We supply club racers who run 1/10 and 1/8 scale radio-controlled cars, and I want our own standard-size digital steering servo, about 3,000 a year. Racers pay for speed and feel, so this is a premium product. It gets crashed, and it lives on dusty dry tracks; no water rating needed. When gears wear, the owner should be able to change them in the pits with a small cross-head screwdriver, without touching the electronics.

The cars are fixed. The body drops into a 44 x 21 mm opening with a slot at one end for the lead, no more than 30 mm deep below the mounting face. Four grommets for 4.8 mm holes sit on 48.5 x 10 mm. The output axis is 10 mm from the middle of that pattern, toward the end where the lead comes out low down, and the top of the spline is 15 mm above the mounting face. Horns have 23 teeth, 5.95 mm over the tips, with an M3 screw. Receivers give 6.0 to 7.4 V through a three-way 2.54 mm plug. At 7.4 V we want 1.96 N m at stall and 1,000° a second. It must hold 4 kg on a 20 mm horn for as long as the driver asks; stall is only a second or so. Pulses of 800 to 2,200 µs should give 60° each way. Keep play at the horn under 1° and the mass under 75 g.

The maker is a small precision machining shop that also moulds small parts. They have no reamer under 2 mm, and everything is put together by hand with a small press.

---

**What the car asks of the output**

Two load cases matter. Holding 4 kg on a 20 mm horn is 40 N × 20 mm = 0.8 N m, without a time limit. Stall is 1.96 N m, or 98 N at the horn, for about a second. Stall sizes the teeth, pins and bearings; the long hold sizes the cooling.

The speed of 1,000° a second is 167 rpm. A brushless motor of 17 × 15.8 mm gives 17 mN m, so the reduction must be about 171 : 1. With greased gears at an estimated efficiency of 0.68, stall is 17 mN m × 171 × 0.68 = 1.98 N m. The motor must then turn at 28,600 rpm. A winding for just that speed would leave nothing in hand for drag, so this one has an eighth fewer turns, of thicker wire. It runs at 32,700 rpm at 7.4 V, and takes 8 A for its 17 mN m instead of 7 A. A brushed motor would make its heat in the rotor; here the winding sits in the can, next to the case.

**Four stages folded onto two pins**

The body is 41 × 20 mm, and its walls leave 17.3 mm of width inside. Three stages would need 5.55 : 1 on average, so at least one would need that much. Even on the finest pinion used here, with eleven teeth of module 0.3, its wheel would have 61 teeth and be 18.7 mm across. Four stages of 45/11, 45/11, 32/10 and 32/10 make 171 : 1, and the last wheel is 16.8 mm across.

In a row, the axes would span 3 × 8.4 + 10.5 = 35.7 mm before adding half a motor and half a wheel, which is too long. So the train folds back. The first and third gears share a centre pin, and the second gear turns directly above the motor. Wheels that overlap pass each other with 0.35 mm between faces.

The second gear's pin must therefore stand over the motor pinion. A hood on the deck carries it and is open toward the first gear. The second wheel is a cup that hangs around the hood, so its rim stays low and the first pinion stays short.

**Pins set the smallest tooth**

At stall, friction aside, the last mesh pushes with 1.96 N m / 8 mm / cos 25° = 270 N, and the mesh above it with 106 N. If both act the same way on a pin supported 12.7 mm apart, the bending moment is about 0.96 N m. That gives some 1,200 MPa in a 2 mm pin. Hardened bearing steel yields at about 1,700 MPa; its fatigue life under repeated stalls isn't calculated yet and must be. A 1.5 mm pin would see 2,900 MPa.

The pinions must leave metal around that pin. Twelve unshifted teeth of module 0.25 have a 2.375 mm root, only 0.17 mm over a 2.03 mm bore. Eleven teeth of module 0.3, shifted by +0.4, leave 0.38 mm. The two slow stages use modules 0.4 and 0.5 with 25° teeth, which have broader roots.

All gears but the motor pinion are hard-anodised 7075-T6, turned and hobbed. In the three gears between motor and output, the pinion's teeth are turned down at one end and pressed into a toothed hole in the wheel, so torque passes by form and the press can be only 0.015 mm. The motor pinion is brass, on the motor's knurled shaft.

**Output shaft, sensor and stops**

The output gear is one piece from skirt to spline. It runs in a 6 × 10 × 3 ball bearing in the roof and a 5 × 11 × 4 one inside its skirt. The lower bearing sits on a hollow post of the deck, and the 3 mm potentiometer shaft comes up through the post's 3.2 mm bore. The sensor thus reads the output itself, with no gear play in between. Its split shaft has 1.6 mm flats in a 1.55 mm slot, which springs it together.

A lug on the gear meets ribs in the top case at ±90°, 30° beyond the commanded travel. At stall it presses with 1.96 N m / 6.15 mm = 320 N on 5.5 mm², or 58 MPa. Each rib is braced by a screw column.

**An aluminium middle between two plastic ends**

Stalled at 7.4 V, the motor would draw 9.1 A and give 19.4 mN m if the controller let it, so the winding is about 0.81 Ω. Holding 0.8 N m takes 0.8 / 171 = 4.7 mN m at the motor, because friction then helps. That is 2.2 A and 3.9 W.

A plastic case is lighter. But 4 W through 1.45 mm of plastic around the motor, at 0.3 W/m K over 844 mm², costs 23 K before the heat reaches the outside. So the middle case is 6061-T6. It is milled, which needs no mould at 3,000 a year and lets both pin seats and the bearing post be cut in one set-up, so that their spacing holds. The second pin's seat is fine-milled to 1.97 mm, as the shop can't ream that small. The centre pin's is reamed to 2.02 mm, so that this pin pulls out by hand. At stall it presses on the deck with about 150 N on 3.7 mm², or 41 MPa on average, against a yield of about 275 MPa.

The top and bottom cases are moulded in PA6-GF30, with 1° of draft on most outside faces. Their walls are about 1.3 mm thick, and both pull straight from two-plate moulds. Brass sleeves in the top case spread the pins' load over more plastic. The second pin has 0.03 mm of play in its sleeve, less than the spigot's 0.1 mm a side, so it lines up the top case, and the spigot keeps this from turning about it.

**Board and wires**

One 37.9 × 16.9 × 0.8 mm board lies under the motor and sensor. A ledge in the bottom case holds its rim against the foot of the middle case, with a 0.2 mm polyester sheet between. Another 0.2 mm behind the motor takes up the scatter of its length. The motor's eight pins are soldered only once the motor is screwed in and the board is seated, so the joints aren't strained.

The potentiometer's 30 mm lead has a keyed plug, which goes in before the board closes the case. The main lead leaves through a rubber bush that the bottom case squeezes. No wire crosses a moving joint. The controller limits the current to 8 A and falls back to 2.2 A after a second of stall.

**Putting it together and opening it again**

The second pin goes into the hood. Sensor, motor and board follow from below, then the bottom case, which two M2 × 8 screws hold to the middle. From above, the first gear slips under the hood's edge, and the centre pin drops through it until it stands on the motor. The second gear, output gear and third gear are lowered in after it, all greased. Two M1.6 screws hold the top case to the middle, and two 2 × 30 screws from below clamp all three cases.

For a gear change the two top screws and the two long ones come out, and the top case lifts off with its bearing and sleeves. With four long screws the bottom case would come loose too. The short ones are black and the long ones zinc-plated, so the owner can tell which to leave. The board stays soldered to the motor.

Two long screws are enough for the top case, which has the ears. Each bites 7.5 mm into it, over π × 2 × 7.5 = 47 mm², and at a cautious 15 MPa holds 700 N. A jolt of 500 times gravity on the 60 g that hang from the top case pulls with 290 N. These formed threads wear with each gear change, so their life needs a test.

The hood reaches 0.23 mm over the first gear. Cut back to clear it, the hood would keep less than 0.5 mm of metal beside the second pin. So the centre pin is loose instead: once it is pulled out, the first gear moves 0.4 mm sideways and lifts out.

**Check against the brief**

- Opening 44 × 21 mm: met. The body is 41 × 20 mm, and the bush reaches 21.7 mm from the middle, against 22.
- Depth 30 mm: met, 27 mm. Also met: 4.8 mm holes on 48.5 × 10 mm, axis at 10 mm, spline top at 42 − 27 = 15 mm, 23 teeth over 5.95 mm with M3, lead low at the output's end, three-way 2.54 mm plug.
- Stall 1.96 N m: to be tested; the 1.98 N m above rests on an estimated efficiency.
- Speed of 1,000° a second: to be tested. The motor's 32,700 rpm would give 1,145° without drag, so drag may take 19.4 mN m × 145 / 1,145 = 2.5 mN m at the motor. If it measures more, the winding needs fewer turns still.
- Supply of 6.0 to 7.4 V: not shown; torque and speed fall at the lower end, where the 5 V regulator has 1 V left for its own drop and the lead's. Both drops must be settled before release.
- Travel of 60° each way: met by the mechanism; matching it to the pulses is up to the controller's program.
- Holding 4 kg: to be tested. It makes 3.9 W in the winding alone, and I estimate that the closed case sheds about 4 W; if it sheds less, the motor needs more copper. Driving against that load makes about 8.5 W, so it can last less than half of the time.
- Play under 1°: to be tested; I estimate 0.76° with the play on the pins. The centre pin's loose fit in the deck makes 0.11° of that, and wear there would add to it.
- Mass under 75 g: met on an estimate of 65 g.
- Gears changed with a screwdriver: partly missed. The output, third and second gears lift out, and the first gear follows once its pin is pulled out by hand. The bottom case stays on and covers the board. But the motor pinion comes out only with the motor and board. It can stay a job for the workshop only if the buyer agrees to that before release. If not, a pinion that comes off from above, past the hood, has to be worked out; the model doesn't have one.
- Dust: the seams are plain spigots without gaskets; to be tested. If dust gets in, they need gaskets and the output a seal.
- Crashes: to be tested. Nothing in the servo slips, so a blow at the horn goes straight into the teeth. What they bear has to be worked out first; if it's too little, the output needs a slipping clutch.
- Yearly volume: 3,000 servos take 24,000 toothed parts, and the machine hours for them aren't planned yet. Cost: not costed.
- Reamers: met, as no reamed bore is under 2 mm. Hand assembly: press forces still to be calculated.

The upper bearing has little to spare. With the horn's pull at mid-spline it carries about 210 N, against a static rating of 218 N; at the very top of the spline that becomes 226 N, which is over the rating. So this stays open: a larger bearing has to be worked in, with a larger boss and the stop ribs farther apart. The last pair's aluminium flanks see about 900 MPa of contact pressure at stall, where 7075-T6 starts to yield. They will bed in, so their wear sets the gears' life. Steel would last longer but weigh more. I treat the gears as spares, but unless the buyer agrees to the life that tests show, this pair must become steel.

design.py (build123d, millimetres) builds the pieces and their assembly, and ends with product, the parts list, where each made piece names the folder of its shop programs. Its other words: bodies: what moves as one, the first standing still; joins: how the copies of a body hold; joints: a tree, each at 0 in the pose drawn; stops: copies that meet at the end of a range; couples: gears, screws, belts and cables; cables: drawn only; order: each copy with the way it comes from, and how far; show: about six seconds of the product at work; yearly: how many are made in a year; spec: the ratings, loads, sizes and flows of such a product; drives: what moves each axis; tools: tool points with their payload. Part 1 of 2:

FILE: design.py
"""Standard-size brushless digital servo: three cases, four spur stages, one splined output."""

import math
from typing import NamedTuple

from build123d import *


# ---- Body. Heights count from the base, and the three cases share this datum.
BODY_L, BODY_W, BODY_R = 41, 20, 1.2
LOWER_SEAM, UPPER_SEAM = 5, 24
SHOULDER_Z, COVER_Z, BOSS_Z = 34, 37, 38
WALL, ROOF = 1.35, 1.3
DRAFT, CORE_DRAFT = 1, 0.5
EDGE_R, COVER_EDGE_R = 0.3, 0.25
CEILING_Z = SHOULDER_Z - ROOF
LEAD_IN = 0.3

# ---- Mounting ears: standard-servo pattern, 48.5 x 10
EARS_L, EAR_W, EAR_R = 55.5, 17, 2
EAR_Z, EAR_T = 27, 2.5
MOUNT_X, MOUNT_Y, MOUNT_D = 48.5, 10, 4.8
RIB_W, RIB_SETBACK = 1.3, 1
RIB_H = 3

# ---- Gear cover and label
OUTPUT_X = 10
COVER_W, CREST_X, CREST_R, CREST_CORNER_R = 18.2, -12, 3, 2
NOSE_X, NOSE_W = -18.6, 13.1
NOSE_H = 0.4
BOSS_D, BOSS_CHAMFER, BOSS_HOLE_D = 12.2, 0.5, 6.5
LABEL_X, LABEL_L, LABEL_W, LABEL_R = -4.7, 12.2, 15.2, 1
LABEL_T, LABEL_MARGIN = 0.15, 0.15

# ---- Screws
TOP_SCREW_X, TOP_SCREW_Y = 3.2, 8.5
SCALLOP_D, SCALLOP_MOUTH = 3.2, 2.2
SCALLOP_Z, COLUMN_D, COLUMN_FOOT_D = 32, 4.7, 4.4
SMALL_D, SMALL_PITCH, SMALL_HEAD_D, SMALL_HEAD_H = 1.6, 0.35, 2.8, 0.85  # M1.6 pan head, JCIS 10-70 no. 0
SMALL_CLEAR_D, SMALL_SINK_D, SMALL_SINK = 1.8, 3, 1
TOP_SCREW_L, DECK_SCREW_L, TOP_THREAD_L, TOP_HOLE_L = 12, 3, 5, 6
CASE_SCREW_X, CASE_SCREW_Y, CASE_SCREW_Z = 18.2, 7.7, 1.5
CASE_SCREW_D, CASE_SCREW_L, CASE_SCREW_PITCH, CASE_THREAD_L = 2, 30, 0.63, 10
CASE_HEAD_D, CASE_HEAD_H = 3.5, 1.3
CASE_CLEAR_D, CASE_PILOT_D, CASE_NOTCH_D = 2.2, 1.7, 3.9
SHORT_SCREW_L, SHORT_SCREW_PITCH, SHORT_THREAD_L, SHORT_HOLE_L = 8, 0.4, 5.5, 6.5  # M2, from the bottom case into the middle case
TOP_SCREWS = [(TOP_SCREW_X, side * TOP_SCREW_Y) for side in (1, -1)]
CASE_SCREWS = [(end * CASE_SCREW_X, side * CASE_SCREW_Y) for end in (1, -1) for side in (1, -1)]
LONG_SCREWS, SHORT_SCREWS = CASE_SCREWS[::3], CASE_SCREWS[1:3]  # across the corners; over the short ones, the top case's holes only core it out


# ---- Gear train, 171 : 1
class Stage(NamedTuple):
    module: float
    pinion: int
    wheel: int
    width: float
    pressure_angle: float
    shift: float  # in modules: plus on the pinion, minus on the wheel

    @property
    def centres(self):
        return self.module * (self.pinion + self.wheel) / 2

    @property
    def ratio(self):
        return self.wheel / self.pinion


STAGE_1 = Stage(0.3, 11, 45, 1, 20, 0.4)
STAGE_2 = Stage(0.3, 11, 45, 1.8, 20, 0.4)
STAGE_3 = Stage(0.4, 10, 32, 3.1, 25, 0.2)
STAGE_4 = Stage(0.5, 10, 32, 5.2, 25, 0.2)  # the two slow stages have the broad roots of 25 degree teeth
PINION_THINNING, WHEEL_THINNING = 0.03, 0.05  # as hobbed; the hard coat takes 0.055 and leaves 0.025 of backlash
TOOTH_CHAMFER = 0.1
SEAT_PRESS = 0.015  # on bare metal; it closes no bore by over 0.01, and the torque passes by the seat's teeth
CENTRE_X = OUTPUT_X - STAGE_4.centres
MOTOR_X = CENTRE_X - STAGE_1.centres
PINS = [(CENTRE_X, 0), (MOTOR_X, 0)]
TRAVEL, COMMANDED = 90, 60  # each way: to the stops, and for pulses of 800 to 2200 microseconds

# ---- Pins, shim and sleeves
PIN_D, GROUND_PIN_D = 2, 1.99  # the gear pins are f6
PIN_SEAT_D, PIN_SLIP_D = 1.97, 2.02  # the second pin is pressed into its fine-milled seat; the centre pin slips into the deck, and both slip into their sleeves
PIN_RUN_D = 2.03  # 0.04 of running play as reamed, and 0.03 or more once the wheel is pressed on
PIN_VENT_D = 1.7  # the second pin stands on the step above this hole
PIN_TOP_Z, SECOND_PIN_L = 35.9, 12
SECOND_PIN_Z = PIN_TOP_Z - SECOND_PIN_L
SHIM_D, SHIM_BORE, SHIM_T = 3.5, 2.1, 0.2  # under the second gear
HUB_D, HUB_H = 4.6, 0.2  # the first wheel's thrust face on the deck
SLEEVE_D, SLEEVE_L, SLEEVE_PRESS = 4, 1.8, 0.04  # before knurling, which raises the sleeve by 0.15
SLEEVE_FLANGE_D, SLEEVE_FLANGE_T, SLEEVE_BOSS_D = 5, 0.3, 6.2
END_FLOAT, CASE_FLOAT, WEB_T = 0.1, 0.15, 0.9  # floats against metal and against the moulded case

# ---- Heights of the gears, from the deck up. Each gear stands on its lower thrust face, and can rise by CASE_FLOAT.
DECK_Z, DECK_T = 21.5, 2
HOOD_Z = 27.6
GEAR_GAP = 0.35  # between faces that pass each other
COAT_ROOM = 0.1  # off the third pinion's lower end, for the hard coat on the thrust faces of the two gears that share the centre pin
UNDER_DECK_Z = DECK_Z - DECK_T
CENTRE_PIN_L = PIN_TOP_Z - UNDER_DECK_Z
FIRST_WHEEL_H = HUB_H + STAGE_1.width
SECOND_Z = DECK_Z + FIRST_WHEEL_H + GEAR_GAP
OUTPUT_Z = SECOND_Z + STAGE_2.width + GEAR_GAP
THIRD_Z = OUTPUT_Z + STAGE_4.width + GEAR_GAP
GEAR_TOP_Z = THIRD_Z + STAGE_3.width
PINION_TOP_Z = GEAR_TOP_Z + GEAR_GAP - CASE_FLOAT  # the pinions' ends meet the sleeves, and the third wheel passes clear of them
CUP_ROOF_Z, CUP_TOP_Z = HOOD_Z + SHIM_T, THIRD_Z - GEAR_GAP
CUP_D, CUP_BORE = 10, 8.4
SLEEVE_Z = PINION_TOP_Z + CASE_FLOAT
INNER_BOSS_Z = SLEEVE_Z + SLEEVE_FLANGE_T
LOWER_BEARING_Z, UPPER_BEARING_Z = SECOND_Z, GEAR_TOP_Z + GEAR_GAP

SPLINE_TEETH, SPLINE_D, SPLINE_ROOT_D, SPLINE_LAND, SPLINE_CHAMFER = 23, 5.95, 5.35, 0.15, 0.45
SPLINE_ANGLE = 90
SPLINE_TOP_Z, SPLINE_L = 42, 3.8
NECK_D, NECK_L = 5.2, 0.8  # the groove under the spline, where its broach runs out
HORN_THREAD, HORN_PITCH, HORN_SINK_D = 3, 0.5, 3.8
HORN_THREAD_L, HORN_HOLE_L = 6, 8
# Static ratings 218 and 280 N. The last mesh puts 70 and 200 N on them at stall, and a 20 mm horn adds up to 140 and 42 N.
UPPER_BEARING, LOWER_BEARING = (6, 10, 3), (5, 11, 4)  # MR106ZZ and MR115ZZ: bore, outside, width
BEARING_FIT, RECESS_PRESS, POCKET_PRESS = 0.006, 0.012, 0.04  # both inner rings slide; the outer ones are pressed into gear (N7) and top case
RING_T, RING_RELIEF = 0.5, 0.2
COLLAR_D = UPPER_BEARING[0] + 2 * RING_T
SKIRT_D = 13.4  # it holds the lower bearing below the last mesh
SLOT_L, SLOT_W, SLOT_DEPTH = 4, 1.55, 2  # it springs the potentiometer's split shaft together, so that this follows without play
SLOT_LEAD_IN, SLOT_LEAD_ANGLE = 0.2, 30
# At stall the stop lug bears on a rib of the top case with 320 N, flat on 5.5 mm2.
LUG_L, LUG_W, LUG_ROOT_R, LUG_TOP_Z = 7.1, 3, 2.3, 33.7  # its length counts from the axis
STOP_RIB_T, STOP_RIB_Y = 1.5, 4.9  # the upper bearing passes between the ribs

# ---- Middle case
ROOM_R = 0.8
ROOM_DIAGONAL = 23  # x + y along the rooms' cut corners
LIP_PLAY, LIP_T, LIP_H = 0.1, 0.75, 1
LIP_GAP, MOTOR_GAP = 6.6, 9
PAD_D, RECESS_R, POCKET_R = 3.2, 1.7, 3
WAIST_W, WAIST_X, WAIST_RUN = 13.6, 4.6, 3
HOOD_D, HOOD_FLAT, CHAMBER_Z = 7.6, 1.7, 23.5
POST_D, POST_BORE = LOWER_BEARING[0] + 2 * RING_T, 3.2
POST_TOP_Z = LOWER_BEARING_Z + LOWER_BEARING[2] - END_FLOAT
SEAM_CHAMFER = 0.2

# ---- Motor
MOTOR_D, MOTOR_L, MOTOR_PLAY = 17, 15.8, 0.1
MOTOR_END_ROOM = 0.2  # between the motor's back and the insulator, so that the board seats on the middle case's foot alone
PILOT_D, PILOT_H, PILOT_PLAY = 6, 1.5, 0.02
MOTOR_SCREW_Y, MOTOR_THREAD_L = 5.8, 3.2
MAGNET_D, MAGNET_L, AIR_GAP = 8, 10, 0.25
SHAFT_TOP_Z, MOTOR_PINION_L, SHAFT_KNURL = 23, 1.5, 0.02  # the knurl's crests are drawn as a plain step
FOOT_Z = UNDER_DECK_Z - MOTOR_L - MOTOR_END_ROOM
TERMINAL_X, TERMINAL_L = 4, 1.7
PHASE_PITCH, PHASE_PIN_D, PHASE_HOLE_D = 3, 0.8, 1
HALL_PITCH, HALL_PIN_D, HALL_HOLE_D = 1.5, 0.5, 0.7
PHASE_PINS = [(TERMINAL_X, k * PHASE_PITCH) for k in (1, 0, -1)]
HALL_PINS = [(-TERMINAL_X, k * HALL_PITCH) for k in (2, 1, 0, -1, -2)]
MOTOR_SCREWS = [(MOTOR_X, side * MOTOR_SCREW_Y) for side in (1, -1)]

# ---- Potentiometer, 9 mm type
POT_L, POT_W, POT_H = 11, 9.4, 5
POT_EAR_W, POT_EAR_T, POT_SCREW_Y = 3, 1, 6.2
POT_PILOT_D, POT_PILOT_H, POT_PLAY = 5, 1, 0.05
POT_SHAFT_D, POT_FLATS, POT_FLATS_L, POT_TOP_Z = 3, 1.6, 2, 29  # the flats hold +-0.02
POT_SLIT_W, POT_SLIT_L = 0.4, 7
POT_PITCH, POT_TAG_Y, POT_TAG_D, POT_TAG_L = 2.5, -2.5, 0.7, 2
POT_SCREWS = [(OUTPUT_X, side * POT_SCREW_Y) for side in (1, -1)]
POT_TAGS = [(k * POT_PITCH, POT_TAG_Y) for k in (-1, 0, 1)]

# ---- Board, insulator and bottom case
FLOOR_T, BOARD_T, BOARD_PLAY, INSULATOR_T = 1.1, 0.8, 0.2, 0.2
BOARD_Z = FOOT_Z - INSULATOR_T - BOARD_T
BASE_R, MOUTH_CHAMFER = 0.6, 0.4
KEY_X, KEY_L, KEY_H, KEY_PLAY = 11, 3, 0.9, 0.1  # two keys under the middle case clock the board
KEYWAY_L, KEYWAY_R = 4.4, 0.5
KEY_Y, KEY_Z = BODY_W / 2 - WALL - LIP_PLAY - LIP_T, FOOT_Z - KEY_H
KEYWAY_Y = KEY_Y - KEY_PLAY
WINDOW_W, BAY_X, FRAME_W = 3, -0.3, 1.6  # the insulator's windows
LEAD_PAD_X, LEAD_PAD_PITCH, LEAD_HOLE_D = 13.6, 2.4, 1.1
LEAD_PADS = [(LEAD_PAD_X, k * LEAD_PAD_PITCH) for k in (1, 0, -1)]

# ---- Socket and plug of the potentiometer's lead: JST SH, three ways, top entry
SOCKET_X, SOCKET_Y, SOCKET_Z = 10.5, -4.75, BOARD_Z + BOARD_T
SOCKET_L, SOCKET_W, SOCKET_H, SOCKET_PITCH = 5, 2.9, 4.25, 1
SENSOR_PLUG_L, SENSOR_PLUG_W, SENSOR_PLUG_H, MATED_H = 4, 1.9, 5, 6.3
SENSOR_KEY, SENSOR_GRIP, SENSOR_CRIMP_L = 0.5, 0.02, 2

# ---- Lead, bush and plug. Plug: three-way receiver plug, 2.54 pitch
WIRE_D = 1.4
SENSOR_WIRE_D = 0.7
NOTCH_W, NOTCH_H = 6, 3.2
BUSH_FLANGE, BUSH_OUTER_T, BUSH_INNER_T, BUSH_R = 1, 1.2, 1, 0.5
BUSH_SQUEEZE = 0.3  # the bottom case presses the bush this far onto the wires
LEAD_Z = LOWER_SEAM + NOTCH_H / 2
PLUG_W, PLUG_PITCH = 7.8, 2.54
PLUG_T, PLUG_L, PLUG_KEY = 2.7, 14, 0.6
PLUG_X, PLUG_Y, PLUG_LEAN = 24.5, 8.5, 17
CONTACT_W, CONTACT_L, CONTACT_Z, CRIMP_L, POST_W = 1.7, 6, 1, 4.5, 0.7


# ---- Outlines
def level(z):
    return Plane.XY.offset(z)


def room_corners(inset=0.0):
    """Corners of the eight-sided room that the three cases share."""
    x, y = BODY_L / 2 - WALL - inset, BODY_W / 2 - WALL - inset
    diagonal = ROOM_DIAGONAL - inset * math.sqrt(2)
    half = [(x, x - diagonal), (x, diagonal - x), (diagonal - y, y), (y - diagonal, y)]
    return half + [(-u, -v) for u, v in half]


def room_outline(inset=0.0):
    with BuildSketch() as outline:
        Polygon(*room_corners(inset), align=None)
        fillet(outline.vertices(), ROOM_R)
    return outline.sketch


def cover_outline(inset=0.0):
    """The raised cover: round about the output, narrowing toward its nose."""
    half, nose, nose_half = COVER_W / 2 - inset, NOSE_X + inset, NOSE_W / 2 - inset * 0.7
    with BuildSketch() as outline:
        with BuildLine():
            Polyline((OUTPUT_X, half), (CREST_X, half), (nose, nose_half), (nose, -nose_half), (CREST_X, -half), (OUTPUT_X, -half))
            ThreePointArc((OUTPUT_X, -half), (OUTPUT_X + half, 0), (OUTPUT_X, half))
        make_face()
        fillet(outline.vertices().group_by(Axis.X)[1], CREST_CORNER_R)
    return outline.sketch


def slope_profile(drop=0.0):
    """What lies above the cover's slope, seen from the side."""
    rise = (COVER_Z - SHOULDER_Z - NOSE_H) / (CREST_X - NOSE_X)
    crest, far = (CREST_X, COVER_Z - drop), -BODY_L / 2
    with BuildSketch(Plane.XZ) as profile:
        Polygon((far, crest[1] - rise * (CREST_X - far)), crest, (BODY_L / 2, crest[1]), (BODY_L / 2, BOSS_Z), (far, BOSS_Z), align=None)
        fillet(profile.vertices().sort_by_distance((crest[0], crest[1], 0))[0], CREST_R - drop)
    return profile.sketch


def scallop_outline():
    with BuildSketch() as outline:
        with Locations(*TOP_SCREWS):
            Circle(SCALLOP_D / 2)
        with Locations(*[(x, math.copysign(BODY_W / 2, y)) for x, y in TOP_SCREWS]):
            Rectangle(SCALLOP_MOUTH, SCALLOP_D)
    return outline.sketch


def stop_outline():
    """The two ribs that the stop lug meets. Each is tied to the wall, and braced against a screw's column in line with the blow."""
    face = OUTPUT_X - LUG_W / 2 - math.tan(math.radians(CORE_DRAFT)) * (LUG_TOP_Z - THIRD_Z)
    back, brace = face - STOP_RIB_T, STOP_RIB_Y + STOP_RIB_T
    with BuildSketch() as outline:
        Polygon((face, STOP_RIB_Y), (face, BODY_W / 2), (back, BODY_W / 2), (back, brace), (TOP_SCREW_X + STOP_RIB_T, brace),
                (TOP_SCREW_X, TOP_SCREW_Y), (TOP_SCREW_X, brace), (TOP_SCREW_X + STOP_RIB_T, STOP_RIB_Y), align=None)
        fillet(outline.vertices(), EDGE_R)
        mirror(about=Plane.XZ)
    return outline.sketch


def recess_outline():
    """The gear recess, with a pad left round each top screw."""
    with BuildSketch() as outline:
        Polygon(*room_corners(LIP_PLAY + LIP_T), align=None)
        with Locations(*TOP_SCREWS):
            Circle(PAD_D / 2, mode=Mode.SUBTRACT)
        fillet(outline.vertices(), RECESS_R)
    return outline.sketch


def pocket_outline():
    """The room under the deck: the motor's bore, a waist between the top screws, and the sensor's bay."""
    end, corner, side = room_corners(LIP_PLAY + LIP_T)[:3]
    half = [corner, side, (WAIST_X + WAIST_RUN, side[1]), (WAIST_X, WAIST_W / 2), (MOTOR_X, WAIST_W / 2)]
    with BuildSketch() as outline:
        Polygon(*half, *[(x, -y) for x, y in reversed(half)], align=None)
        fillet(outline.vertices().filter_by_position(Axis.X, 0, end[0]), POCKET_R)
        with Locations((MOTOR_X, 0)):
            Circle((MOTOR_D + MOTOR_PLAY) / 2)
    return outline.sketch


def hood_outline():
    with BuildSketch() as outline:
        with Locations((MOTOR_X, 0)):
            Circle(HOOD_D / 2)
        with Locations((MOTOR_X + HOOD_FLAT, 0)):
            Rectangle(HOOD_D, HOOD_D, align=(Align.MIN, Align.CENTER), mode=Mode.SUBTRACT)
    return outline.sketch


def lug_outline():
    """The output gear's collar with its stop lug."""
    with BuildSketch() as outline:
        Circle(COLLAR_D / 2)
        Rectangle(LUG_L, LUG_W, align=(Align.MIN, Align.CENTER))
        fillet(outline.vertices().filter_by_position(Axis.X, 0, COLLAR_D / 2), LUG_ROOT_R)
    return outline.sketch


def board_corners():
    """The outline of board and insulator, with a keyway in each long edge."""
    corners = room_corners(BOARD_PLAY)
    edge, floor, near, far = corners[2][1], KEYWAY_Y, KEY_X - KEYWAY_L / 2, KEY_X + KEYWAY_L / 2
    keyway = [(far, edge), (far, floor), (near, floor), (near, edge)]
    return [*corners[:3], *keyway, *corners[3:7], *[(x, -y) for x, y in reversed(keyway)], corners[7]]


def board_outline():
    with BuildSketch() as outline:
        Polygon(*board_corners(), align=None)
        fillet([corner for corner in outline.vertices() if math.isclose(abs(corner.Y), KEYWAY_Y)], KEYWAY_R)
    return outline.sketch


def bay_corners():
    """The insulator's window for the parts on top of the board."""
    corners = [(x, y) for x, y in room_corners(BOARD_PLAY + FRAME_W) if x > 0]
    low, high = min(y for x, y in corners), max(y for x, y in corners)
    return [(BAY_X, low), *sorted(corners, key=lambda corner: corner[1]), (BAY_X, high)]


def insulator_outline():
    """It lies between the board and all the metal above it: the motor, and the foot of the middle case."""
    with BuildSketch() as bay:
        Polygon(*bay_corners(), align=None)
        fillet(bay.vertices(), ROOM_R)
    with BuildSketch() as outline:
        add(board_outline())
        add(bay.sketch, mode=Mode.SUBTRACT)
        with Locations((MOTOR_X - TERMINAL_X, 0), (MOTOR_X + TERMINAL_X, 0)):
            SlotCenterToCenter(2 * PHASE_PITCH, WINDOW_W, rotation=90, mode=Mode.SUBTRACT)
    return outline.sketch


# ---- Teeth
def tip_d(module, count, shift):
    return module * (count + 2 + 2 * shift)


def pinion_d(stage):
    return tip_d(stage.module, stage.pinion, stage.shift)


def wheel_d(stage):
    return tip_d(stage.module, stage.wheel, -stage.shift)


def seat_d(stage):
    """A pinion's teeth are turned down to this where they are pressed into a wheel."""
    return stage.module * (stage.pinion + 1)


def socket_bore(stage):
    """The stock drill that just clears the roots of a pinion's teeth."""
    return round(stage.module * (stage.pinion + 2 * stage.shift - 2), 1)


def tooth_gaps(module, count, pressure_angle, shift, thinning):
    """The spaces between involute teeth. One tooth stands on +X."""
    outer = tip_d(module, count, shift) / 2 + 0.01
    inner = tip_d(module, count, shift) / 2 - 2.25 * module
    pressure = math.radians(pressure_angle)
    base = module * count / 2 * math.cos(pressure)

    def flank(radius, side):
        roll = math.acos(min(base / radius, 1))
        half_tooth = (math.pi / 2 + 2 * shift * math.tan(pressure) - thinning / module) / count + math.tan(pressure) - pressure - math.tan(roll) + roll
        turn = side * (math.pi / count - half_tooth)
        return radius * math.cos(turn), radius * math.sin(turn)

    start = max(base, inner)
    radii = [start + (outer - start) * (k / 4) ** 1.5 for k in range(5)]
    with BuildSketch() as gap:
        with BuildLine():
            ThreePointArc(flank(inner, -1), (inner, 0), flank(inner, 1))
            ThreePointArc(flank(outer, -1), (outer + module / 4, 0), flank(outer, 1))
            for side in (1, -1):
                Spline(*[flank(radius, side) for radius in radii])
                if inner < base:
                    Line(flank(inner, side), flank(base, side))
        make_face()
    with BuildSketch() as gaps:
        with PolarLocations(0, count, start_angle=180 / count):
            add(gap.sketch)
    return gaps.sketch


def pinion_gaps(stage):
    return tooth_gaps(stage.module, stage.pinion, stage.pressure_angle, stage.shift, PINION_THINNING)


def wheel_gaps(stage):
    return tooth_gaps(stage.module, stage.wheel, stage.pressure_angle, -stage.shift, WHEEL_THINNING)


def socket_outline(stage):
    """The toothed hole that a pinion's seat is pressed into."""
    with BuildSketch() as socket:
        Circle((seat_d(stage) - SEAT_PRESS) / 2)
        add(pinion_gaps(stage), mode=Mode.SUBTRACT)
        Circle(socket_bore(stage) / 2)
    return socket.sketch


def spline_corners():
    """The serration's outline. One tooth stands on +X."""
    tip, root, pitch = SPLINE_D / 2, SPLINE_ROOT_D / 2, 2 * math.pi / SPLINE_TEETH
    land = SPLINE_LAND / 2 / tip
    half_floor = tip * math.sin(pitch / 2 - land) - (tip * math.cos(pitch / 2 - land) - root) * math.tan(math.radians(SPLINE_ANGLE / 2))
    foot = pitch / 2 - half_floor / root
    tooth = [(root, -foot), (tip, -land), (tip, land), (root, foot)]
    return [(r * math.cos(k * pitch + turn), r * math.sin(k * pitch + turn)) for k in range(SPLINE_TEETH) for r, turn in tooth]


def spline_grooves():
    with BuildSketch() as grooves:
        Circle(COLLAR_D / 2)
        Polygon(*spline_corners(), align=None, mode=Mode.SUBTRACT)
    return grooves.sketch


def half_section(*points):
    """A turned piece's section, from (diameter, height) points."""
    with BuildSketch(Plane.XZ) as section:
        Polygon(*[(d / 2, z) for d, z in points], align=None)
    return section.sketch


def rim(d, z0, z1, edge=TOOTH_CHAMFER):
    """Section points of a diameter with both its edges broken."""
    return [(d - 2 * edge, z0), (d, z0 + edge), (d, z1 - edge), (d - 2 * edge, z1)]


# ---- Cases
def drafted(outline, z0, z1, angle):
    """An outline drawn from z0 to z1. It narrows on the way by the draft angle, or widens if that is negative."""
    prisms = []
    for face in outline.faces():
        with BuildPart() as prism:
            extrude(level(z0) * face, amount=z1 - z0, dir=(0, 0, 1))
            draft(prism.faces().filter_by(Plane.XY, reverse=True), level(z0), angle if z1 > z0 else -angle)
        prisms.append(prism.part)
    return prisms


def circles(d, spots):
    with BuildSketch() as outline:
        with Locations(*spots):
            Circle(d / 2)
    return outline.sketch


def rectangles(length, width, radius, spots=((0, 0),)):
    with BuildSketch() as outline:
        with Locations(*spots):
            RectangleRounded(length, width, radius)
    return outline.sketch


def scallops():
    return drafted(scallop_outline(), SCALLOP_Z, BOSS_Z, -CORE_DRAFT)


def gear_cover():
    with BuildPart() as cover:
        add(drafted(cover_outline(), SHOULDER_Z - EDGE_R, BOSS_Z - EDGE_R, DRAFT))
        extrude(slope_profile(), amount=BODY_W, both=True, mode=Mode.SUBTRACT)
        add(scallops(), mode=Mode.SUBTRACT)
        crown = [face for face in cover.faces() if face.normal_at().Z > 0.5]
        fillet([edge for edge in cover.edges() if sum(edge in face.edges() for face in crown) == 1], COVER_EDGE_R)
    return cover.part


def mounting_ears():
    root, toe, top = BODY_L / 2 - EDGE_R, EARS_L / 2 - RIB_SETBACK, EAR_Z + EAR_T
    with BuildPart() as ears:
        add(drafted(rectangles(EARS_L, EAR_W, EAR_R), EAR_Z, top, DRAFT))
        fillet(ears.edges().group_by(Axis.Z)[-1], EDGE_R)
        with Locations(level(top)):
            with GridLocations(MOUNT_X, MOUNT_Y, 2, 2):
                Hole(MOUNT_D / 2)
        with BuildSketch(Plane.XZ):
            Polygon((-toe, top), (toe, top), (root, top + RIB_H), (-root, top + RIB_H), align=None)
        extrude(amount=RIB_W / 2, both=True)
    return ears.part


def gear_room():
    """The hollow of the top case."""
    with BuildPart() as attic:
        add(drafted(cover_outline(ROOF), CEILING_Z - ROOF, COVER_Z, CORE_DRAFT))
        extrude(slope_profile(ROOF), amount=BODY_W, both=True, mode=Mode.SUBTRACT)
    with BuildPart() as room:
        add(drafted(room_outline(), UPPER_SEAM, CEILING_Z, CORE_DRAFT))
        fillet(room.edges().group_by(Axis.Z)[-1], EDGE_R)
        add(attic.part)
        # columns round the top screws, slimmer beside the output wheel
        for d, z in ((COLUMN_FOOT_D, UPPER_SEAM), (COLUMN_D, THIRD_Z)):
            add(drafted(circles(d, TOP_SCREWS), z, COVER_Z, -CORE_DRAFT), mode=Mode.SUBTRACT)
        # bosses for the bearing and the sleeves, tied by webs
        with BuildSketch(level(INNER_BOSS_Z)):
            with Locations((OUTPUT_X, 0)):
                Circle(BOSS_D / 2)
            with Locations(*PINS):
                Circle(SLEEVE_BOSS_D / 2)
                Rectangle(WEB_T, COVER_W)
            with Locations(((MOTOR_X + OUTPUT_X) / 2, 0)):
                Rectangle(OUTPUT_X - MOTOR_X, WEB_T)
        extrude(amount=COVER_Z - INNER_BOSS_Z, mode=Mode.SUBTRACT)
        add(drafted(stop_outline(), THIRD_Z, COVER_Z, -CORE_DRAFT), mode=Mode.SUBTRACT)
    return room.part


def make_top_case():
    with BuildPart() as case:
        add(drafted(rectangles(BODY_L, BODY_W, BODY_R), EAR_Z, SHOULDER_Z, DRAFT))
        fillet(case.edges().group_by(Axis.Z)[-1], EDGE_R)
        extrude(level(UPPER_SEAM) * rectangles(BODY_L, BODY_W, BODY_R), amount=EAR_Z - UPPER_SEAM)
        add(scallops(), mode=Mode.SUBTRACT)
        add(gear_cover())
        add(mounting_ears())
        # output boss and label recess
        add(drafted(circles(BOSS_D, [(OUTPUT_X, 0)]), COVER_Z, BOSS_Z, DRAFT))
        chamfer(case.edges().group_by(Axis.Z)[-1], BOSS_CHAMFER)
        recess = rectangles(LABEL_L + 2 * LABEL_MARGIN, LABEL_W + 2 * LABEL_MARGIN, LABEL_R + LABEL_MARGIN, [(LABEL_X, 0)])
        extrude(level(COVER_Z) * recess, amount=-LABEL_T, mode=Mode.SUBTRACT)
        add(gear_room(), mode=Mode.SUBTRACT)
        # bearing pocket, relieved over the inner ring
        outside, top = UPPER_BEARING[1] - POCKET_PRESS, UPPER_BEARING_Z + UPPER_BEARING[2]
        pocket = half_section(
            (0, INNER_BOSS_Z), (outside + 2 * LEAD_IN, INNER_BOSS_Z), (outside, INNER_BOSS_Z + LEAD_IN), (outside, top), (outside - 2 * RING_T, top),
            (outside - 2 * RING_T, top + END_FLOAT), (BOSS_HOLE_D, top + END_FLOAT), (BOSS_HOLE_D, BOSS_Z), (0, BOSS_Z))
        revolve(Pos(OUTPUT_X, 0) * pocket, Axis((OUTPUT_X, 0, 0), (0, 0, 1)), mode=Mode.SUBTRACT)
        # seats of the pin sleeves
        bore, top = SLEEVE_D - SLEEVE_PRESS, PIN_TOP_Z + CASE_FLOAT
        seat = half_section((0, INNER_BOSS_Z), (bore + LEAD_IN, INNER_BOSS_Z), (bore, INNER_BOSS_Z + LEAD_IN), (bore, top), (0, top))
        for x, y in PINS:
            revolve(Pos(x, y) * seat, Axis((x, y, 0), (0, 0, 1)), mode=Mode.SUBTRACT)
        # screw holes
        add(drafted(circles(SMALL_CLEAR_D, TOP_SCREWS), SCALLOP_Z, UPPER_SEAM, -CORE_DRAFT), mode=Mode.SUBTRACT)
        add(drafted(circles(CASE_PILOT_D, CASE_SCREWS), UPPER_SEAM, CEILING_Z, CORE_DRAFT), mode=Mode.SUBTRACT)
    return case.part


def upper_spigot():
    with BuildPart() as block:
        extrude(level(UPPER_SEAM) * room_outline(LIP_PLAY), amount=LIP_H, dir=(0, 0, 1))
        chamfer(block.edges().group_by(Axis.Z)[-1], LEAD_IN)
    return block.part


def board_keys():
    outer = KEY_Y + LIP_T
    with BuildPart() as keys:
        with BuildSketch(Plane.YZ.offset(KEY_X)):
            Polygon((KEY_Y, FOOT_Z), (KEY_Y, KEY_Z + LEAD_IN), (KEY_Y + LEAD_IN, KEY_Z), (outer, KEY_Z), (outer, FOOT_Z), align=None)
        extrude(amount=KEY_L / 2, both=True)
        mirror(about=Plane.XZ)
    return keys.part


def make_middle_case():
    foot = FOOT_Z
    with BuildPart() as case:
        with BuildSketch(level(LOWER_SEAM)):
            RectangleRounded(BODY_L, BODY_W, BODY_R)
        extrude(amount=UPPER_SEAM - LOWER_SEAM)
        chamfer(case.edges().filter_by(Plane.XY), SEAM_CHAMFER)
        # spigots, broken at the top screws, beside the motor and at the lead
        add(upper_spigot())
        extrude(level(foot) * room_outline(LIP_PLAY), amount=LOWER_SEAM - foot, dir=(0, 0, 1))
        with BuildSketch(level(UPPER_SEAM)):
            with Locations((TOP_SCREW_X, 0)):
                Rectangle(LIP_GAP, BODY_W)
        extrude(amount=LIP_H, mode=Mode.SUBTRACT)
        with BuildSketch(level(foot)):
            with Locations((MOTOR_X, 0)):
                Rectangle(MOTOR_GAP, BODY_W)
        extrude(amount=LOWER_SEAM - foot, mode=Mode.SUBTRACT)
        with BuildSketch(level(foot)):
            with Locations((BODY_L / 2, 0)):
                Rectangle(NOTCH_W, NOTCH_W)
        extrude(amount=LOWER_SEAM + NOTCH_H - foot, mode=Mode.SUBTRACT)
        # gear recess above the deck, motor and sensor room below it
        extrude(level(DECK_Z) * recess_outline(), amount=HOOD_Z - DECK_Z, mode=Mode.SUBTRACT)
        extrude(level(foot) * pocket_outline(), amount=UNDER_DECK_Z - foot, mode=Mode.SUBTRACT)
        add(board_keys())
        # hood over the motor pinion, and the post of the lower bearing
        extrude(level(DECK_Z) * hood_outline(), amount=HOOD_Z - DECK_Z)
        journal = LOWER_BEARING[0] - BEARING_FIT
        post = half_section(
            (0, DECK_Z), (POST_D, DECK_Z), (POST_D, LOWER_BEARING_Z), (journal, LOWER_BEARING_Z), *rim(journal, 0, POST_TOP_Z, LEAD_IN)[2:], (0, POST_TOP_Z))
        revolve(Pos(OUTPUT_X, 0) * post, Axis((OUTPUT_X, 0, 0), (0, 0, 1)))
        # pilots of the motor and the potentiometer
        for x, d, top in ((MOTOR_X, PILOT_D + PILOT_PLAY, CHAMBER_Z), (OUTPUT_X, POT_PILOT_D, UNDER_DECK_Z + POT_PILOT_H + END_FLOAT)):
            seat = half_section((0, UNDER_DECK_Z), (d + 2 * LEAD_IN, UNDER_DECK_Z), (d, UNDER_DECK_Z + LEAD_IN), (d, top), (0, top))
            revolve(Pos(x, 0) * seat, Axis((x, 0, 0), (0, 0, 1)), mode=Mode.SUBTRACT)
        # holes from above
        with Locations((OUTPUT_X, 0, POST_TOP_Z)):
            Hole(POST_BORE / 2, POST_TOP_Z - UNDER_DECK_Z)
        with Locations(level(DECK_Z)):
            with Locations((CENTRE_X, 0)):
                CounterSinkHole(PIN_SLIP_D / 2, (PIN_D + LEAD_IN) / 2, DECK_T, 90)
            with Locations(*MOTOR_SCREWS):
                CounterBoreHole(SMALL_CLEAR_D / 2, SMALL_SINK_D / 2, SMALL_SINK, DECK_T)
            with Locations(*POT_SCREWS):
                Hole(SMALL_D / 2, DECK_T)
        with Locations((MOTOR_X, 0, HOOD_Z)):
            CounterSinkHole(PIN_SEAT_D / 2, (PIN_D + LEAD_IN) / 2, HOOD_Z - SECOND_PIN_Z, 90)
            Hole(PIN_VENT_D / 2, HOOD_Z - CHAMBER_Z)
        with Locations(level(UPPER_SEAM)):
            with Locations(*LONG_SCREWS):
                Hole(CASE_CLEAR_D / 2, UPPER_SEAM - LOWER_SEAM)
            with Locations(*TOP_SCREWS):
                Hole(SMALL_D / 2, TOP_THREAD_L)
                Hole((SMALL_D - SMALL_PITCH) / 2, TOP_HOLE_L)
        # threads from below, for the short screws that hold the bottom case
        extrude(level(LOWER_SEAM) * circles(CASE_SCREW_D, SHORT_SCREWS), amount=SHORT_THREAD_L, mode=Mode.SUBTRACT)
        extrude(level(LOWER_SEAM) * circles(CASE_SCREW_D - SHORT_SCREW_PITCH, SHORT_SCREWS), amount=SHORT_HOLE_L, mode=Mode.SUBTRACT)
    return case.part


def make_bottom_case():
    with BuildPart() as case:
        add(drafted(rectangles(BODY_L, BODY_W, BODY_R), LOWER_SEAM, 0, DRAFT))
        fillet(case.edges().group_by(Axis.Z)[0], BASE_R)
        # room for the board, and the ledge that holds its rim against the foot of the middle case
        add(drafted(room_outline(), BOARD_Z, LOWER_SEAM, -CORE_DRAFT), mode=Mode.SUBTRACT)
        chamfer(case.faces().sort_by(Axis.Z)[-1].inner_wires()[0].edges(), MOUTH_CHAMFER)
        add(drafted(room_outline(LIP_PLAY + LIP_T), FLOOR_T, BOARD_Z, -DRAFT), mode=Mode.SUBTRACT)
        fillet(case.faces().filter_by(Plane.XY).sort_by(Axis.Z)[1].edges(), EDGE_R)
        # open corners for the screw heads, and the screws' holes
        spots = [(x + math.copysign(CASE_NOTCH_D / 2, x), y + math.copysign(CASE_NOTCH_D / 2, y)) for x, y in CASE_SCREWS]
        add(drafted(rectangles(2 * CASE_NOTCH_D, 2 * CASE_NOTCH_D, CASE_NOTCH_D / 2, spots), CASE_SCREW_Z, 0, -DRAFT), mode=Mode.SUBTRACT)
        add(drafted(circles(CASE_CLEAR_D, CASE_SCREWS), CASE_SCREW_Z, LOWER_SEAM, -CORE_DRAFT), mode=Mode.SUBTRACT)
    return case.part


def make_label():
    with BuildPart() as label:
        with BuildSketch():
            RectangleRounded(LABEL_L, LABEL_W, LABEL_R)
        extrude(amount=LABEL_T)
    return label.part


# ---- Gears. Each stands on z = 0; its outside profile is a list of (diameter, height) from the bottom up.
def bore_profile(d, height, edge=TOOTH_CHAMFER):
    return [(d + 2 * edge, height), (d, height - edge), (d, edge), (d + 2 * edge, 0)]


def seated_pinion_profile(stage, length, seat, edge=TOOTH_CHAMFER):
    """A pinion whose lower end is the seat for a wheel."""
    return [*rim(seat_d(stage), 0, seat)[:2], (seat_d(stage), seat), (pinion_d(stage), seat), *rim(pinion_d(stage), seat, length, edge)[2:]]


MOTOR_PINION_PROFILE = rim(pinion_d(STAGE_1), 0, MOTOR_PINION_L)
FIRST_PINION_PROFILE = seated_pinion_profile(STAGE_2, OUTPUT_Z - DECK_Z, FIRST_WHEEL_H, LEAD_IN)  # its wide chamfer clears the output wheel's tips
SECOND_PINION_PROFILE = seated_pinion_profile(STAGE_3, PINION_TOP_Z - CUP_ROOF_Z, CUP_TOP_Z - CUP_ROOF_Z)
THIRD_PINION_PROFILE = seated_pinion_profile(STAGE_4, PINION_TOP_Z - OUTPUT_Z - COAT_ROOM, PINION_TOP_Z - THIRD_Z)
FIRST_WHEEL_PROFILE = [(HUB_D, 0), (HUB_D, HUB_H), *rim(wheel_d(STAGE_1), HUB_H, FIRST_WHEEL_H)[:2], (wheel_d(STAGE_1), FIRST_WHEEL_H)]
SECOND_WHEEL_PROFILE = [*rim(wheel_d(STAGE_2), 0, STAGE_2.width), (CUP_D, STAGE_2.width), *rim(CUP_D, 0, CUP_TOP_Z - SECOND_Z, LEAD_IN)[2:]]
THIRD_WHEEL_PROFILE = rim(wheel_d(STAGE_3), 0, STAGE_3.width)
CUP_DEPTH = CUP_ROOF_Z - SECOND_Z

OUTPUT_L, SKIRT_H, LUG_H = (z - LOWER_BEARING_Z for z in (SPLINE_TOP_Z, OUTPUT_Z, LUG_TOP_Z))
WHEEL_H, COLLAR_H, SPLINE_H = SKIRT_H + STAGE_4.width, UPPER_BEARING_Z - CASE_FLOAT - LOWER_BEARING_Z, OUTPUT_L - SPLINE_L
JOURNAL_D, JOURNAL_H = UPPER_BEARING[0] - BEARING_FIT, SPLINE_H - NECK_L
RECESS_D, RECESS_H = LOWER_BEARING[1] - RECESS_PRESS, LOWER_BEARING[2]
OUTPUT_PROFILE = [
    *rim(SKIRT_D, 0, SKIRT_H)[:2], (SKIRT_D, SKIRT_H), *rim(wheel_d(STAGE_4), SKIRT_H, WHEEL_H), (COLLAR_D, WHEEL_H), (COLLAR_D, COLLAR_H),
    (JOURNAL_D, COLLAR_H), (JOURNAL_D, JOURNAL_H), (NECK_D, JOURNAL_H), (NECK_D, SPLINE_H), (SPLINE_D, SPLINE_H), *rim(SPLINE_D, 0, OUTPUT_L, SPLINE_CHAMFER)[2:]]
OUTPUT_RECESS = [
    (RECESS_D - 2 * RING_T, RECESS_H + RING_RELIEF), (RECESS_D - 2 * RING_T, RECESS_H), (RECESS_D, RECESS_H), (RECESS_D, LEAD_IN), (RECESS_D + LEAD_IN, 0)]


def pinion(stage, profile, bore):
    length = profile[-1][1]
    with BuildPart() as gear:
        revolve(half_section(*profile, *bore_profile(bore, length)), Axis.Z)
        extrude(pinion_gaps(stage), amount=length, mode=Mode.SUBTRACT)
    return gear.part


def wheel(stage, profile, seated_stage, hub=0, cup=0):
    height = profile[-1][1]
    inside = [(0, cup), (CUP_BORE, cup), *bore_profile(CUP_BORE, cup)[2:]] if cup else [(0, 0)]
    with BuildPart() as gear:
        revolve(half_section(*profile, (0, height), *inside), Axis.Z)
        extrude(wheel_gaps(stage), amount=hub + stage.width, mode=Mode.SUBTRACT)
        extrude(socket_outline(seated_stage), amount=height, mode=Mode.SUBTRACT)
    return gear.part


def make_motor_pinion():
    return pinion(STAGE_1, MOTOR_PINION_PROFILE, PIN_D)


def make_first_pinion():
    return pinion(STAGE_2, FIRST_PINION_PROFILE, PIN_RUN_D)


def make_second_pinion():
    return pinion(STAGE_3, SECOND_PINION_PROFILE, PIN_RUN_D)


def make_third_pinion():
    return pinion(STAGE_4, THIRD_PINION_PROFILE, PIN_RUN_D)


def make_first_wheel():
    return wheel(STAGE_1, FIRST_WHEEL_PROFILE, STAGE_2, hub=HUB_H)


def make_second_wheel():
    return wheel(STAGE_2, SECOND_WHEEL_PROFILE, STAGE_3, cup=CUP_DEPTH)


def make_third_wheel():
    return wheel(STAGE_3, THIRD_WHEEL_PROFILE, STAGE_4)


def make_output_gear():
    with BuildPart() as gear:
        revolve(half_section(*OUTPUT_PROFILE, (0, OUTPUT_L), (0, RECESS_H + RING_RELIEF), *OUTPUT_RECESS), Axis.Z)
        extrude(level(SKIRT_H) * wheel_gaps(STAGE_4), amount=STAGE_4.width, mode=Mode.SUBTRACT)
        extrude(level(WHEEL_H) * lug_outline(), amount=LUG_H - WHEEL_H)
        extrude(level(SPLINE_H) * spline_grooves(), amount=SPLINE_L, mode=Mode.SUBTRACT)
        # slot that turns the potentiometer, and its lead-in
        with BuildSketch(level(RECESS_H + RING_RELIEF)):
            SlotOverall(SLOT_L, SLOT_W)
        extrude(amount=SLOT_DEPTH, mode=Mode.SUBTRACT)
        floor = gear.faces().filter_by(Plane.XY).sort_by_distance((0, 0, RECESS_H))[0]
        chamfer(floor.inner_wires()[0].edges(), SLOT_LEAD_IN, SLOT_LEAD_IN / math.tan(math.radians(SLOT_LEAD_ANGLE)), reference=floor)
        with Locations((0, 0, OUTPUT_L)):
            CounterSinkHole(HORN_THREAD / 2, HORN_SINK_D / 2, HORN_THREAD_L, 90)
            Hole((HORN_THREAD - HORN_PITCH) / 2, HORN_HOLE_L)
    return gear.part


SLEEVE_PROFILE = [(SLEEVE_FLANGE_D, 0), (SLEEVE_FLANGE_D, SLEEVE_FLANGE_T), (SLEEVE_D, SLEEVE_FLANGE_T), (SLEEVE_D, SLEEVE_L - LEAD_IN), (SLEEVE_D - LEAD_IN, SLEEVE_L)]


def make_pin_sleeve():
    with BuildPart() as sleeve:
        revolve(half_section(*SLEEVE_PROFILE, *bore_profile(PIN_SLIP_D, SLEEVE_L, LEAD_IN / 2)), Axis.Z)
    return sleeve.part


# ---- Electrics
def make_board():
    with BuildPart() as board:
        with BuildSketch():
            add(board_outline())
            for spots, d in ((PHASE_PINS, PHASE_HOLE_D), (HALL_PINS, HALL_HOLE_D)):
                with Locations(*[(MOTOR_X + x, y) for x, y in spots]):
                    Circle(d / 2, mode=Mode.SUBTRACT)
            with Locations(*LEAD_PADS):
                Circle(LEAD_HOLE_D / 2, mode=Mode.SUBTRACT)
        extrude(amount=BOARD_T)
    return board.part


def make_insulator():
    with BuildPart() as sheet:
        extrude(insulator_outline(), amount=INSULATOR_T)
    return sheet.part


BUSH_NECK_L = WALL + LIP_PLAY + LIP_T + END_FLOAT


def make_lead_bush():
    """Its origin is the middle of the lead, in the case's end face."""
    with BuildPart() as bush:
        with BuildSketch(Plane.YZ):
            RectangleRounded(NOTCH_W + 2 * BUSH_FLANGE, NOTCH_H + 2 * BUSH_FLANGE, 2 * BUSH_R)
        extrude(amount=BUSH_OUTER_T)
        fillet(bush.edges().group_by(Axis.X)[-1], BUSH_R)
        with BuildSketch(Plane.YZ):
            Rectangle(NOTCH_W, NOTCH_H + BUSH_SQUEEZE)
        extrude(amount=-BUSH_NECK_L)
        with BuildSketch(Plane.YZ.offset(-BUSH_NECK_L)):
            RectangleRounded(NOTCH_W, NOTCH_H + 2 * BUSH_FLANGE, BUSH_R)
        extrude(amount=-BUSH_INNER_T)
        with BuildSketch(Plane.YZ):
            SlotCenterToCenter(2 * WIRE_D, WIRE_D)
        extrude(amount=BUSH_NECK_L + BUSH_INNER_T, both=True, mode=Mode.SUBTRACT)
    return bush.part


# ---- Bought parts
def make_motor_stator():
    """Its origin is the middle of the mounting face."""
    with BuildPart() as stator:
        bore, room, end = PIN_D + MOTOR_PLAY / 2, MAGNET_D + 2 * AIR_GAP, (MOTOR_L - MAGNET_L) / 2 - END_FLOAT
        revolve(half_section(
            (bore, -MOTOR_L), *rim(MOTOR_D, -MOTOR_L, 0, LEAD_IN), (PILOT_D, 0), *rim(PILOT_D, 0, PILOT_H, LEAD_IN)[2:], (bore, PILOT_H), (bore, -end), (room, -end),
            (room, end - MOTOR_L), (bore, end - MOTOR_L)), Axis.Z)
        with GridLocations(0, 2 * MOTOR_SCREW_Y, 1, 2):
            Hole(SMALL_D / 2, MOTOR_THREAD_L)
        with BuildSketch(level(-MOTOR_L)):
            with Locations(*PHASE_PINS):
                Circle(PHASE_PIN_D / 2)
            with Locations(*HALL_PINS):
                Circle(HALL_PIN_D / 2)
        extrude(amount=-TERMINAL_L)
    return stator.part


def make_motor_rotor():
    """The shaft shows at the back of the motor, where it is supported while the pinion is pressed on."""
    low, high, tail = -(MOTOR_L + MAGNET_L) / 2, -(MOTOR_L - MAGNET_L) / 2, RING_RELIEF - MOTOR_L
    with BuildPart() as rotor:
        top = SHAFT_TOP_Z - UNDER_DECK_Z
        knurl = rim(PIN_D + SHAFT_KNURL, top - MOTOR_PINION_L, top, LEAD_IN / 2)
        revolve(half_section(
            (0, tail), (PIN_D, tail), (PIN_D, low), (MAGNET_D, low), (MAGNET_D, high), (PIN_D, high), (PIN_D, top - MOTOR_PINION_L), *knurl[1:], (0, top)), Axis.Z)
    return rotor.part


def make_potentiometer():
    """Its origin is the middle of the mounting face."""
    with BuildPart() as pot:
        with BuildSketch():
            RectangleRounded(POT_L, POT_W, 1)
        extrude(amount=-POT_H)
        with BuildSketch():
            SlotCenterToCenter(2 * POT_SCREW_Y, POT_EAR_W, rotation=90)
            with GridLocations(0, 2 * POT_SCREW_Y, 1, 2):
                Circle(SMALL_CLEAR_D / 2, mode=Mode.SUBTRACT)
        extrude(amount=-POT_EAR_T)
        pilot = POT_PILOT_D - POT_PLAY
        revolve(half_section((0, 0), (pilot, 0), *rim(pilot, 0, POT_PILOT_H, LEAD_IN)[2:], (0, POT_PILOT_H)), Axis.Z)
        with BuildSketch(level(-POT_H)):
            with Locations(*POT_TAGS):
                Circle(POT_TAG_D / 2)
        extrude(amount=-POT_TAG_L)
        with Locations((0, 0, POT_PILOT_H)):
            Hole((POT_SHAFT_D + POT_PLAY) / 2, POT_H)
    return pot.part


def make_potentiometer_shaft():
    foot, top = POT_PILOT_H - POT_H + END_FLOAT, POT_TOP_Z - UNDER_DECK_Z
    with BuildPart() as shaft:
        revolve(half_section((0, foot), (POT_SHAFT_D, foot), (POT_SHAFT_D, top), (0, top)), Axis.Z)
        with BuildSketch(level(top)):
            with GridLocations(0, POT_FLATS + POT_SHAFT_D, 1, 2):
                Rectangle(POT_SHAFT_D, POT_SHAFT_D)
        extrude(amount=-POT_FLATS_L, mode=Mode.SUBTRACT)
        chamfer(shaft.edges().group_by(Axis.Z)[-1], LEAD_IN)
        with BuildSketch(level(top)):
            Rectangle(2 * POT_SHAFT_D, POT_SLIT_W)
        extrude(amount=-POT_SLIT_L, mode=Mode.SUBTRACT)
    return shaft.part


def sensor_plug_outline(less=0.0):
    """Two bevels key the plug in its socket."""
    with BuildSketch() as outline:
        Rectangle(SENSOR_PLUG_L - less, SENSOR_PLUG_W - less)
        chamfer(outline.vertices().group_by(Axis.Y)[-1], SENSOR_KEY)
    return outline.sketch


def make_sensor_socket():
    with BuildPart() as socket:
        with BuildSketch():
            Rectangle(SOCKET_L, SOCKET_W)
        extrude(amount=SOCKET_H)
        extrude(level(MATED_H - SENSOR_PLUG_H) * sensor_plug_outline(SENSOR_GRIP), amount=SOCKET_H, mode=Mode.SUBTRACT)
        chamfer(socket.faces().sort_by(Axis.Z)[-1].inner_wires()[0].edges(), LEAD_IN)
    return socket.part


def make_sensor_plug():
    with BuildPart() as plug:
        extrude(sensor_plug_outline(), amount=SENSOR_PLUG_H)
        with Locations(level(SENSOR_PLUG_H)):
            with GridLocations(SOCKET_PITCH, 0, 3, 1):
                Hole((SENSOR_WIRE_D + END_FLOAT) / 2, SENSOR_CRIMP_L)
    return plug.part


def inner_ring(bore, outside, width):
    with BuildPart() as ring:
        revolve(half_section((bore + 2 * RING_T, 0), (bore + 2 * RING_T, width), *bore_profile(bore, width)), Axis.Z)
    return ring.part


def outer_ring(bore, outside, width):
    land, shield = outside - 2 * RING_T + RING_RELIEF, bore + 2 * RING_T + END_FLOAT
    with BuildPart() as ring:
        revolve(half_section(
            *rim(outside, 0, width), (land, width), (land, width - RING_RELIEF), (shield, width - RING_RELIEF), (shield, RING_RELIEF), (land, RING_RELIEF), (land, 0)), Axis.Z)
    return ring.part


def make_upper_inner_ring():
    return inner_ring(*UPPER_BEARING)


def make_upper_outer_ring():
    return outer_ring(*UPPER_BEARING)


def make_lower_inner_ring():
    return inner_ring(*LOWER_BEARING)


def make_lower_outer_ring():
    return outer_ring(*LOWER_BEARING)


def dowel(length):
    with BuildPart() as pin:
        revolve(half_section((0, 0), *rim(GROUND_PIN_D, 0, length, PIN_D / 10), (0, length)), Axis.Z)
    return pin.part


def make_centre_pin():
    return dowel(CENTRE_PIN_L)


def make_second_pin():
    return dowel(SECOND_PIN_L)


def make_shim():
    with BuildPart() as shim:
        with BuildSketch():
            Circle(SHIM_D / 2)
            Circle(SHIM_BORE / 2, mode=Mode.SUBTRACT)
        extrude(amount=SHIM_T)
    return shim.part

def pan_screw(d, length, head_d, head_h):
    with BuildPart() as screw:
        revolve(half_section((0, -length), *rim(d, -length, 0, d / 8)[:2], (d, 0), (head_d, 0), (head_d, head_h), (0, head_h)), Axis.Z)
        fillet(screw.edges().group_by(Axis.Z)[-1], head_h / 2)
        with BuildSketch(level(head_h)):
            Rectangle(0.6 * head_d, 0.16 * head_d)
            Rectangle(0.16 * head_d, 0.6 * head_d)
        extrude(amount=-0.75 * head_h, mode=Mode.SUBTRACT)
    return screw.part


def make_top_screw():
    return pan_screw(SMALL_D, TOP_SCREW_L, SMALL_HEAD_D, SMALL_HEAD_H)


def make_deck_screw():
    return pan_screw(SMALL_D, DECK_SCREW_L, SMALL_HEAD_D, SMALL_HEAD_H)


def make_case_screw():
    return pan_screw(CASE_SCREW_D, CASE_SCREW_L, CASE_HEAD_D, CASE_HEAD_H)


def make_short_screw():
    return pan_screw(CASE_SCREW_D, SHORT_SCREW_L, CASE_HEAD_D, CASE_HEAD_H)


def make_plug():
    """It stands on its nose; two bevels key it in the receiver."""
    with BuildPart() as plug:
        with BuildSketch() as outline:
            Rectangle(PLUG_W, PLUG_T)
            chamfer(outline.vertices().group_by(Axis.Y)[-1], PLUG_KEY)
            with GridLocations(PLUG_PITCH, 0, 3, 1):
                Rectangle(POST_W + RING_RELIEF, POST_W + RING_RELIEF, mode=Mode.SUBTRACT)
        extrude(amount=PLUG_L)
        with BuildSketch(level(CONTACT_Z)):
            with GridLocations(PLUG_PITCH, 0, 3, 1):
                Rectangle(CONTACT_W, CONTACT_W)
        extrude(amount=PLUG_L, mode=Mode.SUBTRACT)
        # a window over each contact's latch
        with Locations((0, -PLUG_T / 2, CONTACT_Z + CONTACT_L / 2)):
            with GridLocations(PLUG_PITCH, 0, 3, 1):
                Box(WIRE_D, PLUG_T / 2, CONTACT_L / 2, mode=Mode.SUBTRACT)
    return plug.part


def make_contact():
    with BuildPart() as contact:
        with BuildSketch():
            Rectangle(CONTACT_W, CONTACT_W)
            Rectangle(POST_W, POST_W, mode=Mode.SUBTRACT)
        extrude(amount=CONTACT_L)
        with BuildSketch(level(CONTACT_L)):
            Circle((CONTACT_W - END_FLOAT) / 2)
            Circle(WIRE_D / 2, mode=Mode.SUBTRACT)
        extrude(amount=CRIMP_L)
    return contact.part


# ---- Places
def meshed(turn, teeth, mate_teeth, toward):
    """The turn at which a gear meshes with one that stands at `turn`; `toward` is the way from that one to it."""
    return (toward + 180 + 180 / mate_teeth - (turn - toward) * teeth / mate_teeth) % (360 / mate_teeth)


THIRD_TURN = meshed(0, STAGE_4.wheel, STAGE_4.pinion, 180)
SECOND_TURN = meshed(THIRD_TURN, STAGE_3.wheel, STAGE_3.pinion, 180)
FIRST_TURN = meshed(SECOND_TURN, STAGE_2.wheel, STAGE_2.pinion, 0)
MOTOR_TURN = meshed(FIRST_TURN, STAGE_1.wheel, STAGE_1.pinion, 180)
PLUG_PLACE = Location((PLUG_X, PLUG_Y, PLUG_T / 2 * math.sin(math.radians(PLUG_LEAN))), (PLUG_LEAN, 0, 0))
CONTACT_PLACES = [PLUG_PLACE * Pos(k * PLUG_PITCH, 0, CONTACT_Z) for k in (-1, 0, 1)]

LEAD_PATH = [
    ((22, 0, LEAD_Z), (1, 0, 0), (0, 1, 0)),
    ((25.6, 1.2, 6.9), (0.8, 0.6, 0.15), (-0.5, 0.7, 0.5)),
    ((30.2, 3.5, 8.3), (1, 0, 0.3), (-0.3, 0.4, 0.9)),
    ((34.2, 1.5, 10.4), (0.6, -0.7, 0.4), (0, 0.4, 0.9)),
    ((35.6, -4.5, 13.8), (0, -1, 0.4), (-0.1, 0.4, 0.9)),
    ((35, -10.3, 15.6), (-0.25, -1, 0.15), (-0.7, 0.3, 0.6)),
    ((31.6, -18.6, 16.2), (-0.47, -0.88, 0), (-0.88, 0.47, 0)),
    ((29.4, -22.7, 20.9), (0, 0, 1), (-0.88, 0.47, 0)),
    ((31.5, -18.6, 25.6), (0.47, 0.88, 0), (-0.88, 0.47, 0)),
    ((35.2, -10.6, 24.8), (0.3, 0.93, -0.25), (-0.93, 0.35, 0)),
    ((37.3, -4.2, 16.6), (0.05, 0, -1), (-0.8, 0.6, 0)),
    ((34.4, -10.6, 9.6), (-0.48, -0.88, -0.1), (-0.88, 0.47, 0)),
    ((26.6, -25.8, 9.2), (-0.42, -0.9, 0), (-0.92, 0.38, 0)),
    ((23.6, -30, 14), (-0.3, 0, 1), (-1, 0.2, -0.3)),
    ((22.3, -25, 18.8), (-0.05, 1, 0), (-1, 0, 0)),
    ((22.4, -10, 18.8), (0.04, 1, 0), (-1, 0, 0)),
]


def lead_wire(k):
    """One wire of the lead, from its pad to its contact: k = 0 white, 1 red, 2 black."""
    side = (1 - k) * WIRE_D
    pad_x, pad_y = LEAD_PADS[k]
    mouth = PLUG_PLACE * Pos((k - 1) * PLUG_PITCH, 0, PLUG_L)
    crimp, along = CONTACT_PLACES[k] * Pos(0, 0, CONTACT_L), -PLUG_PLACE.z_axis.direction
    stations = [
        (Vector(pad_x, pad_y, BOARD_Z + BOARD_T), (0.35, -0.1 * side, 0.94)),
        (Vector(BODY_L / 2 - BUSH_NECK_L - BUSH_INNER_T + 0.2, side, LEAD_Z), (1, 0, 0)),
        *[(Vector(at) + Vector(white).normalized() * side, heading) for at, heading, white in LEAD_PATH],
        (Vector(23.2 - 1.2 * side, -1, 18.6), (0.15, 1, -0.05)),
        (mouth.position, along),
        (crimp.position, along)]
    return [["case", [round(v, 2) for v in at], [round(v, 2) for v in heading]] for at, heading in stations]


# The potentiometer's lead is 30 long, so that it can be plugged in before the board closes the case. It then lies in a loop: middle wire, heading, way to the red wire
SENSOR_PATH = [
    ((13.7, -4.7, 12.8), (1, 0.1, 0), (0, 0, -1)),
    ((16.8, -0.5, 12.8), (0, 1, 0), (0, 0, -1)),
    ((13.4, 4.4, 11.6), (-1, 0.1, -0.25), (0, -0.6, -0.8)),
    ((10, 1, 10), (0, -1, -0.1), (1, 0, 0)),
]


def sensor_wire(k):
    """One wire of that lead, from the plug to its tag: k = 0 red, 1 yellow, 2 black."""
    side = 1 - k
    mouth = Vector(SOCKET_X + side * SOCKET_PITCH, SOCKET_Y, SOCKET_Z + MATED_H)
    tag = Vector(OUTPUT_X + side * POT_PITCH, POT_TAG_Y, UNDER_DECK_Z - POT_H - POT_TAG_L)
    stations = [(mouth, (0, 0, 1)), *[(Vector(at) + Vector(red) * side * SOCKET_PITCH, heading) for at, heading, red in SENSOR_PATH], (tag, (0, 0, 1))]
    return [["case", [round(v, 2) for v in at], list(heading)] for at, heading in stations]
